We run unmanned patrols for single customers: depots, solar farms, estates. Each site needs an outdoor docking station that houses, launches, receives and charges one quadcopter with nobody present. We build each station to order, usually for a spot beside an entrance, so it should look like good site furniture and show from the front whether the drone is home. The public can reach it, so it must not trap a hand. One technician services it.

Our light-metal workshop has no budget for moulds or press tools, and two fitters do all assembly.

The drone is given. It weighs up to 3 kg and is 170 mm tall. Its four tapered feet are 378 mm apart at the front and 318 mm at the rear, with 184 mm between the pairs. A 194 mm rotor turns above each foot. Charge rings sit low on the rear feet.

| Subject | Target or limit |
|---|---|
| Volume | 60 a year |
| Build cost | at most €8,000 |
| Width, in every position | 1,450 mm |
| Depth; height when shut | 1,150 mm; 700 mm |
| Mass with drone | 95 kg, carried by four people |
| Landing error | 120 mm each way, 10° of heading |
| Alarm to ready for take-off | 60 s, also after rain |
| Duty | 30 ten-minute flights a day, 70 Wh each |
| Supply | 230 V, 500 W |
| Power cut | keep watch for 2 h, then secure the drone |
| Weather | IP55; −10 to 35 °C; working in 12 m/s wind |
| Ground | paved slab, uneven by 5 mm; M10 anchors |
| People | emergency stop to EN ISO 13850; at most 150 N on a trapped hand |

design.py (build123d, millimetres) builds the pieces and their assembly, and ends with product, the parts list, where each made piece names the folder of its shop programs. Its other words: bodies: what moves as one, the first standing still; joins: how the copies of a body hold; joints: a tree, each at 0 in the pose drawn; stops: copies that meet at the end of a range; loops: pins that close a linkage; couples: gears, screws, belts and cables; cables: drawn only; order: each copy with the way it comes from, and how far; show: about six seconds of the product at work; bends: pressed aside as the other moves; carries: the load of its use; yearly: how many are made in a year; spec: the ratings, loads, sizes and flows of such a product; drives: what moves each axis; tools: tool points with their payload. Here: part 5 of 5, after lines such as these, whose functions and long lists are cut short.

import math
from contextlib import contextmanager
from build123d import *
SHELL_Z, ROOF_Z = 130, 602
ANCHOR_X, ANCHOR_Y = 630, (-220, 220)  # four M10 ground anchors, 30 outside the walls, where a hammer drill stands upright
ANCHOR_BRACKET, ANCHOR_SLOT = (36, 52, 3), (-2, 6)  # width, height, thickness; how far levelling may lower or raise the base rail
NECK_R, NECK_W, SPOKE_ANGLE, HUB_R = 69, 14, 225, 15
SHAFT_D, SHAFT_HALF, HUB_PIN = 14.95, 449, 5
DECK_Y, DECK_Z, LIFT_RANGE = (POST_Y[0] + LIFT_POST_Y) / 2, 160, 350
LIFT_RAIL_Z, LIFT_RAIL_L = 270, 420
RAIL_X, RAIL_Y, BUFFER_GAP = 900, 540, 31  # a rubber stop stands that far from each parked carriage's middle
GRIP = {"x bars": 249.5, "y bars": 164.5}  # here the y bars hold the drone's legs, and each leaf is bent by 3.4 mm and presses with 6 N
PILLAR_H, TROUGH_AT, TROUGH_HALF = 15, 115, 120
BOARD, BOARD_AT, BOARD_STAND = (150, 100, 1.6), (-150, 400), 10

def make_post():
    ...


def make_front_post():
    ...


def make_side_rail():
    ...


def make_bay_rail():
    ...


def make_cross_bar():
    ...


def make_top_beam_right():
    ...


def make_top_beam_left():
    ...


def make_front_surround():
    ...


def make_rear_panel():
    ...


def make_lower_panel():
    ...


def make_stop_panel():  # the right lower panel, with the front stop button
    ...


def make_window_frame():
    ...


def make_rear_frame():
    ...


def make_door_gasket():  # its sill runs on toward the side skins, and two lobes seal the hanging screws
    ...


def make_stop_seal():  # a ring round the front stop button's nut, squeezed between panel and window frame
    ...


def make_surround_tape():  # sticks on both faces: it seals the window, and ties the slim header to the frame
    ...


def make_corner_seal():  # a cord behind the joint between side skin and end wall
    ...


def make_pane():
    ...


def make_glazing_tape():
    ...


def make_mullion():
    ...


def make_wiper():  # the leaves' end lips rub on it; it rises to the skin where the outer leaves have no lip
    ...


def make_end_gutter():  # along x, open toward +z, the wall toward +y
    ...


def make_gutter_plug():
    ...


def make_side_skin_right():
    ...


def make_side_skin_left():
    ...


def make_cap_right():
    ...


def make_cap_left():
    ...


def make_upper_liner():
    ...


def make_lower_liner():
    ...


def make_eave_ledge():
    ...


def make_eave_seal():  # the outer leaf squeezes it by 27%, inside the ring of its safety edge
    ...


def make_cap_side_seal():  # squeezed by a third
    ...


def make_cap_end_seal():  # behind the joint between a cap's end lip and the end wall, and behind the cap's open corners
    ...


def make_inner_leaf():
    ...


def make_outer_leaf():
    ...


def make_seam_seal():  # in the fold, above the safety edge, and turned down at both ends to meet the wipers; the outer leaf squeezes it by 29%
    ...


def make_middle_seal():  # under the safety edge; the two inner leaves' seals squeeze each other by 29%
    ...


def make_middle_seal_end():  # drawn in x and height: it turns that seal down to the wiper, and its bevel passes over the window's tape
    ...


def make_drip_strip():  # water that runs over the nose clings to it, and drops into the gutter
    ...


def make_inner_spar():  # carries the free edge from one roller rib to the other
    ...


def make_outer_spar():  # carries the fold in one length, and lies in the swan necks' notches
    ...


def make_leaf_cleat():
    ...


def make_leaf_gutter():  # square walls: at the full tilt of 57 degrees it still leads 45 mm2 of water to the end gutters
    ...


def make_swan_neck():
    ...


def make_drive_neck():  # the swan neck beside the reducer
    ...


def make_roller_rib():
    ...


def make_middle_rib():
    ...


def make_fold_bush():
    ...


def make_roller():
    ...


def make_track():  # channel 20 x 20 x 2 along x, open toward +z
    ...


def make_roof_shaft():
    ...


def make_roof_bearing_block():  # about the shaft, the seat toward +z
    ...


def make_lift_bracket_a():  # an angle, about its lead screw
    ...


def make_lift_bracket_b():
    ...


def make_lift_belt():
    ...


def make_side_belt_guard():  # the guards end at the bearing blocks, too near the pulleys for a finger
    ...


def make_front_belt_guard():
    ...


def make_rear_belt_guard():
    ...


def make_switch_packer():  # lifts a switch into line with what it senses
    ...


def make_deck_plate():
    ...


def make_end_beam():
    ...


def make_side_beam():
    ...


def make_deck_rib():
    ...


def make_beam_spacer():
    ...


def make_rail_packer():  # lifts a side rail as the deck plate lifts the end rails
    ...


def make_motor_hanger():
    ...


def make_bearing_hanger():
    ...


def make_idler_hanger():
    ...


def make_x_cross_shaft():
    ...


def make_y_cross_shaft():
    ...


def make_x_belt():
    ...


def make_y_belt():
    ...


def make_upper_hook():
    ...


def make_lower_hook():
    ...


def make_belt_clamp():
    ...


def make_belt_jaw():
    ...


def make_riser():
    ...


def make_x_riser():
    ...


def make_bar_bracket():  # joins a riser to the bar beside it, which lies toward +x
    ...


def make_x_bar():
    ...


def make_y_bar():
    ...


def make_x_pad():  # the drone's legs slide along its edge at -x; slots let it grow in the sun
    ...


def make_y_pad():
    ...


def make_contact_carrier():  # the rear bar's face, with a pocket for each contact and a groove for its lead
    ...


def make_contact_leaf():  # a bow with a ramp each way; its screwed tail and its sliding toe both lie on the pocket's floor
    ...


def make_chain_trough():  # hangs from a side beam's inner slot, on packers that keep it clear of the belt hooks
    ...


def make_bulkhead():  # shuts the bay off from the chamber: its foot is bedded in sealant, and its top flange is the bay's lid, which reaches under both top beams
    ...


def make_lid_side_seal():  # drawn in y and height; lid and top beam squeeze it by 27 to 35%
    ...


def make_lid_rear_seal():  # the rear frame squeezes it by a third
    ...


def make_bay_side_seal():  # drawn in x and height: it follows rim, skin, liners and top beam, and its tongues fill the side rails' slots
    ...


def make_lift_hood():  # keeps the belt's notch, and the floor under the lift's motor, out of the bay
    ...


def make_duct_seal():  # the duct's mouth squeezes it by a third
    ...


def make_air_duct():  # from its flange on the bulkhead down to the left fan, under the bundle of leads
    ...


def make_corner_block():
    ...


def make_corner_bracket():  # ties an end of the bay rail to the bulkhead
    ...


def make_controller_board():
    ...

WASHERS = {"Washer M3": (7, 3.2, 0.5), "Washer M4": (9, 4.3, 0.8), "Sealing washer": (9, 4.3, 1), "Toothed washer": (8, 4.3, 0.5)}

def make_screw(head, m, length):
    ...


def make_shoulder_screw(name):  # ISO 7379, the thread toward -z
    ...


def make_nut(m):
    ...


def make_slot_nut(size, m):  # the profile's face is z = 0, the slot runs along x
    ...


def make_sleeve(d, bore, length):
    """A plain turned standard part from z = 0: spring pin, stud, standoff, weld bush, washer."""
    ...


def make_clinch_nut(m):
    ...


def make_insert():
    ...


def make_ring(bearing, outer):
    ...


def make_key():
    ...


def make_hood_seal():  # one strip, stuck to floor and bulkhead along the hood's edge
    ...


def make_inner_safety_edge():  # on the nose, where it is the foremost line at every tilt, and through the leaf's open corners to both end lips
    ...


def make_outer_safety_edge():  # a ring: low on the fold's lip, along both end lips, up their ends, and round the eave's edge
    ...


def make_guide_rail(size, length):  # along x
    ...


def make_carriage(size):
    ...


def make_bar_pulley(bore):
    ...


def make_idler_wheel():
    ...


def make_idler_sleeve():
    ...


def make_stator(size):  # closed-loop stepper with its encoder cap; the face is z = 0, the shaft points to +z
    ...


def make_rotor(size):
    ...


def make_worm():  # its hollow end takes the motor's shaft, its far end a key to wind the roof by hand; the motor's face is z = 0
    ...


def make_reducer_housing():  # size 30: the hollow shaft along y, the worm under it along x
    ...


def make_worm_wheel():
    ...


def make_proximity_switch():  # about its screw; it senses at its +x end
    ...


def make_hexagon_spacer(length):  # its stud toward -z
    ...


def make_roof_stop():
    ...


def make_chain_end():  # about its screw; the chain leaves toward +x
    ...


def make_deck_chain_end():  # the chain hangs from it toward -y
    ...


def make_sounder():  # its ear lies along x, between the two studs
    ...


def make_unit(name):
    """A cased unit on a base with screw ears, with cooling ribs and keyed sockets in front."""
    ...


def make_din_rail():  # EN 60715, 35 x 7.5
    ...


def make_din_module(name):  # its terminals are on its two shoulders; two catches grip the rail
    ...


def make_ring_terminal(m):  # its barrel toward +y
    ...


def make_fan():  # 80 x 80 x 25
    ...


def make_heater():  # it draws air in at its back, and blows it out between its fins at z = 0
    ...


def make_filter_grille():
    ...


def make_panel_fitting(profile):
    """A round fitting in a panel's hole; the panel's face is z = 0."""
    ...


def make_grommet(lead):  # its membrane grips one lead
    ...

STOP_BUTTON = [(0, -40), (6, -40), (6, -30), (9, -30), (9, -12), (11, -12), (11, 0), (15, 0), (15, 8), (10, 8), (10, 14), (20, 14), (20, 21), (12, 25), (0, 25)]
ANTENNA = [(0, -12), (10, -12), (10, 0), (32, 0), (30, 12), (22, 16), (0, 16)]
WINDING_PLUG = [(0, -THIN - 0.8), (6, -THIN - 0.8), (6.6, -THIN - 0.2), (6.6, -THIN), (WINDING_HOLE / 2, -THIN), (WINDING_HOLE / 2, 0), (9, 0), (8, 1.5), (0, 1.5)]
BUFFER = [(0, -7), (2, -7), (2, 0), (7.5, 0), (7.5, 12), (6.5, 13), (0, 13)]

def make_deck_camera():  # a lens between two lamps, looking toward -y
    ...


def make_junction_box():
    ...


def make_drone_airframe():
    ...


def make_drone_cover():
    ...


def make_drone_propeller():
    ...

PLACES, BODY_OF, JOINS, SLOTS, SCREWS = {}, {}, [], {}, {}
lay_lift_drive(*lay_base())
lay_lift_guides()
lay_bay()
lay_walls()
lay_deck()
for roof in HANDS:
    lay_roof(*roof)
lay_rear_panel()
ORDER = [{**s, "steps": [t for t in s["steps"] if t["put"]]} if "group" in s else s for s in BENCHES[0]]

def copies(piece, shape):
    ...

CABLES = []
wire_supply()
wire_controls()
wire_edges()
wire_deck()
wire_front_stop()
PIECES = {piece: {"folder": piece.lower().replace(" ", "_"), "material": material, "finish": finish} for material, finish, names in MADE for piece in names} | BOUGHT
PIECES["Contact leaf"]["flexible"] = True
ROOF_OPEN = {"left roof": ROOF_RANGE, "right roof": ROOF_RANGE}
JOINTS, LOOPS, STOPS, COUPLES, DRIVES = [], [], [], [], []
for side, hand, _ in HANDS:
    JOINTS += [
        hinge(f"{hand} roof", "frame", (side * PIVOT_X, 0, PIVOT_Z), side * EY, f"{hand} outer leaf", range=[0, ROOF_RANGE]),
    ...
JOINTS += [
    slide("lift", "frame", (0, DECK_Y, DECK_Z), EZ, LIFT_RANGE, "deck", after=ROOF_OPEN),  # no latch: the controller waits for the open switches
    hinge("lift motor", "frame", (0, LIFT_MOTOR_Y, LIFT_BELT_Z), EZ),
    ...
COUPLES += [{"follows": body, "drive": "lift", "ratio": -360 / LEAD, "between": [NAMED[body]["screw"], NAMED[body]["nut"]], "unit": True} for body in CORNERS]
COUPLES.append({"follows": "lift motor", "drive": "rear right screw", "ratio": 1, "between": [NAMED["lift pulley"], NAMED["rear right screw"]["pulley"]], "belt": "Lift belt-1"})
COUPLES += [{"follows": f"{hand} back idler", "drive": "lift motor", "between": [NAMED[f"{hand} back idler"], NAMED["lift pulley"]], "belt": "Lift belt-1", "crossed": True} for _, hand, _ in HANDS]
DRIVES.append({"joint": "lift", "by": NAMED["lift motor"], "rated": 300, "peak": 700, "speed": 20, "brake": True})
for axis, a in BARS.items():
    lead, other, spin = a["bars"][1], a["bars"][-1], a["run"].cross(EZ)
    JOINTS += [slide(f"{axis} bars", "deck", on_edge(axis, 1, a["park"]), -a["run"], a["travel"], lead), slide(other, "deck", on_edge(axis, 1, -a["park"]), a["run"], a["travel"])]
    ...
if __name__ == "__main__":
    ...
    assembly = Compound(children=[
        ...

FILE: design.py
        *copies("Front belt guard", make_front_belt_guard()),  # Front belt guard
        *copies("Side belt guard", make_side_belt_guard()),  # Side belt guard
        *copies("Rear belt guard", make_rear_belt_guard()),  # Rear belt guard
        *copies("Lift belt", make_lift_belt()),  # Lift belt
        *copies("Front post", make_front_post()),  # Front post
        *copies("Lift rail", make_guide_rail(15, LIFT_RAIL_L)),  # Lift rail
        *copies("Lift carriage", make_carriage(15)),  # Lift carriage
        *copies("Lift bracket B", make_lift_bracket_b()),  # Lift bracket B
        *copies("Washer M3", make_sleeve(*WASHERS["Washer M3"])),  # Washer M3
        *copies("Washer M4", make_sleeve(*WASHERS["Washer M4"])),  # Washer M4
        *copies("Post", make_post()),  # Post
        *copies("Lift bracket A", make_lift_bracket_a()),  # Lift bracket A
        *copies("Switch flag", make_hexagon_spacer(12)),  # Switch flag
        *copies("Cross bar", make_cross_bar()),  # Cross bar
        *copies("Switch packer", make_switch_packer()),  # Switch packer
        *copies("Proximity switch", make_proximity_switch()),  # Proximity switch
        *copies("Bulkhead", make_bulkhead()),  # Bulkhead
        *copies("Board standoff", make_sleeve(4.2, 3, BOARD_STAND)),  # Board standoff
        *copies("Grommet", make_grommet(10)),  # Grommet
        *copies("Motor lead grommet", make_grommet(7)),  # Motor lead grommet
        *copies("Camera lead grommet", make_grommet(4)),  # Camera lead grommet
        *copies("Switch lead grommet", make_grommet(3)),  # Switch lead grommet
        *copies("Bracket stud", make_sleeve(3, 0, 8)),  # Bracket stud
        *copies("Lid side seal", make_lid_side_seal()),  # Lid side seal
        *copies("Lid rear seal", make_lid_rear_seal()),  # Lid rear seal
        *copies("Bay rail", make_bay_rail()),  # Bay rail
        *copies("Deck camera", make_deck_camera()),  # Deck camera
        *copies("Corner block", make_corner_block()),  # Corner block
        *copies("Corner bracket", make_corner_bracket()),  # Corner bracket
        *copies("Chain pillar", make_hexagon_spacer(PILLAR_H)),  # Chain pillar
        *copies("Deck chain end", make_deck_chain_end()),  # Deck chain end
        *copies("Air duct", make_air_duct()),  # Air duct
        *copies("Heat-set insert", make_insert()),  # Heat-set insert
        *copies("Vent louvre", make_filter_grille()),  # Vent louvre
        *copies("Stepper driver", make_unit("Stepper driver")),  # Stepper driver
        *copies("Mission computer", make_unit("Mission computer")),  # Mission computer
        *copies("Power supply", make_unit("Power supply")),  # Power supply
        *copies("Drone charger", make_unit("Drone charger")),  # Drone charger
        *copies("Backup battery", make_unit("Backup battery")),  # Backup battery
        *copies("Heater", make_heater()),  # Heater
        *copies("Deck distributor", make_unit("Deck distributor")),  # Deck distributor
        *copies("Controller board", make_controller_board()),  # Controller board
        *copies("DIN rail", make_din_rail()),  # DIN rail
        *copies("Edge relay", make_din_module("Edge relay")),  # Edge relay
        *copies("Fuse terminals", make_din_module("Fuse terminals")),  # Fuse terminals
        *copies("Load fuses", make_din_module("Load fuses")),  # Load fuses
        *copies("Driver fuses", make_din_module("Driver fuses")),  # Driver fuses
        *copies("Safety relay", make_din_module("Safety relay")),  # Safety relay
        *copies("Circuit breaker", make_din_module("Circuit breaker")),  # Circuit breaker
        *copies("Mains terminals", make_din_module("Mains terminals")),  # Mains terminals
        *copies("Hood seal", make_hood_seal()),  # Hood seal
        *copies("Lift hood", make_lift_hood()),  # Lift hood
        *copies("Bay side seal", make_bay_side_seal()),  # Bay side seal
        *copies("Top beam right", make_top_beam_right()),  # Top beam right
        *copies("Side rail", make_side_rail()),  # Side rail
        *copies("Top beam left", make_top_beam_left()),  # Top beam left
        *copies("Window frame", make_window_frame()),  # Window frame
        *copies("Track stud", make_sleeve(4, 0, 8)),  # Track stud
        *copies("Track", make_track()),  # Track
        *copies("End gutter", make_end_gutter()),  # End gutter
        *copies("Gutter plug", make_gutter_plug()),  # Gutter plug
        *copies("Glazing tape", make_glazing_tape()),  # Glazing tape
        *copies("Pane", make_pane()),  # Pane
        *copies("Mullion", make_mullion()),  # Mullion
        *copies("Surround tape", make_surround_tape()),  # Surround tape
        *copies("Corner seal", make_corner_seal()),  # Corner seal
        *copies("Rear frame", make_rear_frame()),  # Rear frame
        *copies("Door standoff", make_sleeve(7.1, 4, 10)),  # Door standoff
        *copies("Door gasket", make_door_gasket()),  # Door gasket
        *copies("Stop seal", make_stop_seal()),  # Stop seal
        *copies("Hanging screw", make_shoulder_screw("Hanging screw")),  # Hanging screw
        *copies("Front surround", make_front_surround()),  # Front surround
        *copies("Weld bush", make_sleeve(7, 4, 8)),  # Weld bush
        *copies("Wiper", make_wiper()),  # Wiper
        *copies("Lower panel", make_lower_panel()),  # Lower panel
        *copies("Stop panel", make_stop_panel()),  # Stop panel
        *copies("End beam", make_end_beam()),  # End beam
        *copies("Deck rib", make_deck_rib()),  # Deck rib
        *copies("Beam spacer", make_beam_spacer()),  # Beam spacer
        *copies("Side beam", make_side_beam()),  # Side beam
        *copies("Bearing hanger", make_bearing_hanger()),  # Bearing hanger
        *copies("Motor hanger", make_motor_hanger()),  # Motor hanger
        *copies("Idler hanger", make_idler_hanger()),  # Idler hanger
        *copies("Chain trough", make_chain_trough()),  # Chain trough
        *copies("Chain end", make_chain_end()),  # Chain end
        *copies("Deck plate", make_deck_plate()),  # Deck plate
        *copies("X cross shaft", make_x_cross_shaft()),  # X cross shaft
        *copies("Shaft pulley", make_bar_pulley(8)),  # Shaft pulley
        *copies("Stator 42", make_stator(42)),  # Stator 42
        *copies("Rotor 42", make_rotor(42)),  # Rotor 42
        *copies("Bar motor pulley", make_bar_pulley(5)),  # Bar motor pulley
        *copies("Idler wheel", make_idler_wheel()),  # Idler wheel
        *copies("Idler sleeve", make_idler_sleeve()),  # Idler sleeve
        *copies("X belt", make_x_belt()),  # X belt
        *copies("Y cross shaft", make_y_cross_shaft()),  # Y cross shaft
        *copies("Y belt", make_y_belt()),  # Y belt
        *copies("Rail packer", make_rail_packer()),  # Rail packer
        *copies("Y rail", make_guide_rail(12, RAIL_Y)),  # Y rail
        *copies("Y carriage", make_carriage(12)),  # Y carriage
        *copies("Rubber stop", make_panel_fitting(BUFFER)),  # Rubber stop
        *copies("Belt clamp", make_belt_clamp()),  # Belt clamp
        *copies("Belt jaw", make_belt_jaw()),  # Belt jaw
        *copies("Upper hook", make_upper_hook()),  # Upper hook
        *copies("Riser", make_riser()),  # Riser
        *copies("Y bar", make_y_bar()),  # Y bar
        *copies("Contact carrier", make_contact_carrier()),  # Contact carrier
        *copies("Contact leaf", make_contact_leaf()),  # Contact leaf
        *copies("Charge lug", make_ring_terminal(3)),  # Charge lug
        *copies("Bar bracket", make_bar_bracket()),  # Bar bracket
        *copies("Lower hook", make_lower_hook()),  # Lower hook
        *copies("Y pad", make_y_pad()),  # Y pad
        *copies("X rail", make_guide_rail(12, RAIL_X)),  # X rail
        *copies("X carriage", make_carriage(12)),  # X carriage
        *copies("X riser", make_x_riser()),  # X riser
        *copies("X bar", make_x_bar()),  # X bar
        *copies("X pad", make_x_pad()),  # X pad
        *copies("Junction box", make_junction_box()),  # Junction box
        *copies("Drone airframe", make_drone_airframe()),  # Drone airframe
        *copies("Drone cover", make_drone_cover()),  # Drone cover
        *copies("Drone propeller", make_drone_propeller()),  # Drone propeller
        *copies("Roller rib", make_roller_rib()),  # Roller rib
        *copies("Roller", make_roller()),  # Roller
        *copies("Roller screw", make_shoulder_screw("Roller screw")),  # Roller screw
        *copies("Middle rib", make_middle_rib()),  # Middle rib
        *copies("Roof stop", make_roof_stop()),  # Roof stop
        *copies("Roof shaft", make_roof_shaft()),  # Roof shaft
        *copies("Swan neck", make_swan_neck()),  # Swan neck
        *copies("Fold bush", make_fold_bush()),  # Fold bush
        *copies("Hub pin", make_sleeve(HUB_PIN, 2.8, 2 * HUB_R)),  # Hub pin
        *copies("Roof bearing block", make_roof_bearing_block()),  # Roof bearing block
        *copies("Roof switch", make_proximity_switch()),  # Roof switch
        *copies("Shaft key", make_key()),  # Shaft key
        *copies("Worm", make_worm()),  # Worm
        *copies("Worm wheel", make_worm_wheel()),  # Worm wheel
        *copies("Reducer housing", make_reducer_housing()),  # Reducer housing
        *copies("Drive neck", make_drive_neck()),  # Drive neck
        *copies("Fold screw", make_shoulder_screw("Fold screw")),  # Fold screw
        *copies("Side skin right", make_side_skin_right()),  # Side skin right
        *copies("Winding plug", make_panel_fitting(WINDING_PLUG)),  # Winding plug
        *copies("Upper liner", make_upper_liner()),  # Upper liner
        *copies("Lower liner", make_lower_liner()),  # Lower liner
        *copies("Sealing washer", make_sleeve(*WASHERS["Sealing washer"])),  # Sealing washer
        *copies("Cap right", make_cap_right()),  # Cap right
        *copies("Eave ledge", make_eave_ledge()),  # Eave ledge
        *copies("Eave seal", make_eave_seal()),  # Eave seal
        *copies("Cap side seal", make_cap_side_seal()),  # Cap side seal
        *copies("Cap end seal", make_cap_end_seal()),  # Cap end seal
        *copies("Outer leaf", make_outer_leaf()),  # Outer leaf
        *copies("Outer spar", make_outer_spar()),  # Outer spar
        *copies("Leaf cleat", make_leaf_cleat()),  # Leaf cleat
        *copies("Seam seal", make_seam_seal()),  # Seam seal
        *copies("Middle seal", make_middle_seal()),  # Middle seal
        *copies("Middle seal end", make_middle_seal_end()),  # Middle seal end
        *copies("Drip strip", make_drip_strip()),  # Drip strip
        *copies("Inner safety edge", make_inner_safety_edge()),  # Inner safety edge
        *copies("Outer safety edge", make_outer_safety_edge()),  # Outer safety edge
        *copies("Inner leaf", make_inner_leaf()),  # Inner leaf
        *copies("Inner spar", make_inner_spar()),  # Inner spar
        *copies("Leaf gutter", make_leaf_gutter()),  # Leaf gutter
        *copies("Side skin left", make_side_skin_left()),  # Side skin left
        *copies("Cap left", make_cap_left()),  # Cap left
        *copies("Cap stud", make_sleeve(3, 0, 8)),  # Cap stud
        *copies("Sounder", make_sounder()),  # Sounder
        *copies("Rear panel", make_rear_panel()),  # Rear panel
        *copies("Fan", make_fan()),  # Fan
        *copies("Duct seal", make_duct_seal()),  # Duct seal
        *copies("Filter grille", make_filter_grille()),  # Filter grille
        *copies("Stop button", make_panel_fitting(STOP_BUTTON)),  # Stop button
        *copies("Antenna", make_panel_fitting(ANTENNA)),  # Antenna
        *copies("Bearing 6000 inner ring", make_ring("6000", False)),  # Bearing 6000 inner ring
        *copies("Bearing 6000 outer ring", make_ring("6000", True)),  # Bearing 6000 outer ring
        *copies("Bearing 6200 inner ring", make_ring("6200", False)),  # Bearing 6200 inner ring
        *copies("Bearing 6200 outer ring", make_ring("6200", True)),  # Bearing 6200 outer ring
        *copies("Bearing 688 inner ring", make_ring("688", False)),  # Bearing 688 inner ring
        *copies("Bearing 688 outer ring", make_ring("688", True)),  # Bearing 688 outer ring
        *copies("Bearing 6902 inner ring", make_ring("6902", False)),  # Bearing 6902 inner ring
        *copies("Bearing 6902 outer ring", make_ring("6902", True)),  # Bearing 6902 outer ring
        *copies("Button screw M3x6", make_screw("Button", 3, 6)),  # Button screw M3x6
        *copies("Button screw M3x8", make_screw("Button", 3, 8)),  # Button screw M3x8
        *copies("Button screw M4x6", make_screw("Button", 4, 6)),  # Button screw M4x6
        *copies("Button screw M4x8", make_screw("Button", 4, 8)),  # Button screw M4x8
        *copies("Button screw M4x10", make_screw("Button", 4, 10)),  # Button screw M4x10
        *copies("Button screw M4x16", make_screw("Button", 4, 16)),  # Button screw M4x16
        *copies("Button screw M4x20", make_screw("Button", 4, 20)),  # Button screw M4x20
        *copies("Button screw M4x35", make_screw("Button", 4, 35)),  # Button screw M4x35
        *copies("Button screw M5x16", make_screw("Button", 5, 16)),  # Button screw M5x16
        *copies("Button screw M5x25", make_screw("Button", 5, 25)),  # Button screw M5x25
        *copies("Button screw M6x8", make_screw("Button", 6, 8)),  # Button screw M6x8
        *copies("Button screw M6x10", make_screw("Button", 6, 10)),  # Button screw M6x10
        *copies("Button screw M6x12", make_screw("Button", 6, 12)),  # Button screw M6x12
        *copies("Button screw M6x16", make_screw("Button", 6, 16)),  # Button screw M6x16
        *copies("Button screw M6x20", make_screw("Button", 6, 20)),  # Button screw M6x20
        *copies("Button screw M6x50", make_screw("Button", 6, 50)),  # Button screw M6x50
        *copies("Button screw M6x55", make_screw("Button", 6, 55)),  # Button screw M6x55
        *copies("Cap screw M3x8", make_screw("Cap", 3, 8)),  # Cap screw M3x8
        *copies("Cap screw M3x10", make_screw("Cap", 3, 10)),  # Cap screw M3x10
        *copies("Cap screw M3x12", make_screw("Cap", 3, 12)),  # Cap screw M3x12
        *copies("Cap screw M3x25", make_screw("Cap", 3, 25)),  # Cap screw M3x25
        *copies("Cap screw M3x40", make_screw("Cap", 3, 40)),  # Cap screw M3x40
        *copies("Cap screw M4x14", make_screw("Cap", 4, 14)),  # Cap screw M4x14
        *copies("Cap screw M5x10", make_screw("Cap", 5, 10)),  # Cap screw M5x10
        *copies("Cap screw M5x16", make_screw("Cap", 5, 16)),  # Cap screw M5x16
        *copies("Cap screw M5x20", make_screw("Cap", 5, 20)),  # Cap screw M5x20
        *copies("Cap screw M5x25", make_screw("Cap", 5, 25)),  # Cap screw M5x25
        *copies("Cap screw M6x35", make_screw("Cap", 6, 35)),  # Cap screw M6x35
        *copies("Clinch nut M4", make_clinch_nut(4)),  # Clinch nut M4
        *copies("Clinch nut M5", make_clinch_nut(5)),  # Clinch nut M5
        *copies("Clinch nut M6", make_clinch_nut(6)),  # Clinch nut M6
        *copies("Countersunk screw M3x10", make_screw("Countersunk", 3, 10)),  # Countersunk screw M3x10
        *copies("Nut M20", make_nut(20)),  # Nut M20
        *copies("Nut M22", make_nut(22)),  # Nut M22
        *copies("Nut M3", make_nut(3)),  # Nut M3
        *copies("Nut M4", make_nut(4)),  # Nut M4
        *copies("Set screw M3x4", make_screw("Set", 3, 4)),  # Set screw M3x4
        *copies("Set screw M4x6", make_screw("Set", 4, 6)),  # Set screw M4x6
        *copies("Slot nut 20 M3", make_slot_nut(20, 3)),  # Slot nut 20 M3
        *copies("Slot nut 20 M4", make_slot_nut(20, 4)),  # Slot nut 20 M4
        *copies("Slot nut 20 M5", make_slot_nut(20, 5)),  # Slot nut 20 M5
        *copies("Slot nut 30 M3", make_slot_nut(30, 3)),  # Slot nut 30 M3
        *copies("Slot nut 30 M5", make_slot_nut(30, 5)),  # Slot nut 30 M5
        *copies("Slot nut 30 M6", make_slot_nut(30, 6)),  # Slot nut 30 M6
    ])

product = {
    "name": "Drone docking station",
    "yearly": 60,
    "pieces": PIECES,
    "bodies": {body: [name for name in BODY_OF if BODY_OF[name] == body] for body in dict.fromkeys(BODY_OF.values())},
    "joins": JOINS,
    "joints": JOINTS,
    "loops": LOOPS,
    "stops": STOPS,
    "couples": COUPLES,
    "drives": DRIVES,
    "tools": [{"on": "Deck plate-1", "at": [0, DECK_Y, DECK_Z], "payload_kg": 3}],
    "bends": [[f"Contact leaf-{k}", "Drone airframe-1"] for k in (1, 2)],
    # Mains, 230 V 2.5 A, in sheathed leads: gland, mains terminals, breaker, power supply. From the terminals an earth
    #     lead goes to the supply and to a stud on each of bulkhead, floor tray and rear panel.
    # 24 V 21 A, in 2.5 mm2: power supply, load fuses; from there the heater (10 A, 1.5 mm2) and the charger (12 A, 1.5 mm2), which a power cut stops,
    #     and the backup battery (20 A, 2.5 mm2). Charger and heater are never on together, and both are off while an axis moves.
    # Backed-up 24 V: backup battery, fuse terminals; from there controller board (2 A, 0.75 mm2), computer (2 A, 0.5 mm2), edge relay (1 A, 0.25 mm2),
    #     the loop through both stop buttons, in series, and safety relay's coil (1 A, 0.25 mm2), and that relay's contacts (16 A, 2.5 mm2).
    #     Behind them each driver has a fuse of its own (5 A, 0.75 mm2).
    #     At the low contact, with 45 Wh left, it lowers the deck and shuts the roof, which takes 3 Wh.
    # Drivers, 7 A peak in the windings and 3 A from the supply each: left roof, right roof and lift by one lead each for windings (4 A) and encoder;
    #     x bars and y bars (2.3 A) through distributor, deck cable and junction box. Worms and threads are the brakes.
    # Edge relay: one channel for each half's two safety edges. Its contact holds both roof drivers' quick-stop inputs low, without software.
    # Controller board, with its own 5 V 0.5 A: RS-485 to the drivers for position, speed and torque limit, and each one's enable and alarm;
    #     inputs for four roof, two lift and two bar switches, both relays' contacts and the battery's two; outputs for two fans, the sounder and the
    #     enables of heater and charger; RS-485 to the computer. Their thin leads share a resettable fuse of 1.1 A.
    # Charger, 230 W: through distributor, deck cable, junction box and two energy chains to the two contact leaves.
    # Computer: Ethernet, antenna, and the deck camera with its climate probe.
    "cables": CABLES,
    "order": ORDER,
    "show": [
        {"move": ROOF_OPEN, "seconds": 1.2},
        {"move": {"lift": LIFT_RANGE}, "seconds": 1},
        {"move": {"take-off": 350}, "seconds": 0.8},
        {"move": {"take-off": 0}, "seconds": 0.8},
        {"move": GRIP, "seconds": 1},  # the bars centre the drone and press the contacts on its legs
        {"move": {"lift": 0}, "seconds": 0.8},
        {"move": {"left roof": 0, "right roof": 0}, "seconds": 1},
    ],
    "carries": [{"on": ["Deck plate-1"], "newtons": 30}],
    "spec": {"grams": 84000, "size": [2 * ANCHOR_X + ANCHOR_BRACKET[0], None, ROOF_Z], "volts": 230, "watts": 500, "ip": 55, "hot": {"Heater-1": 80}},
}
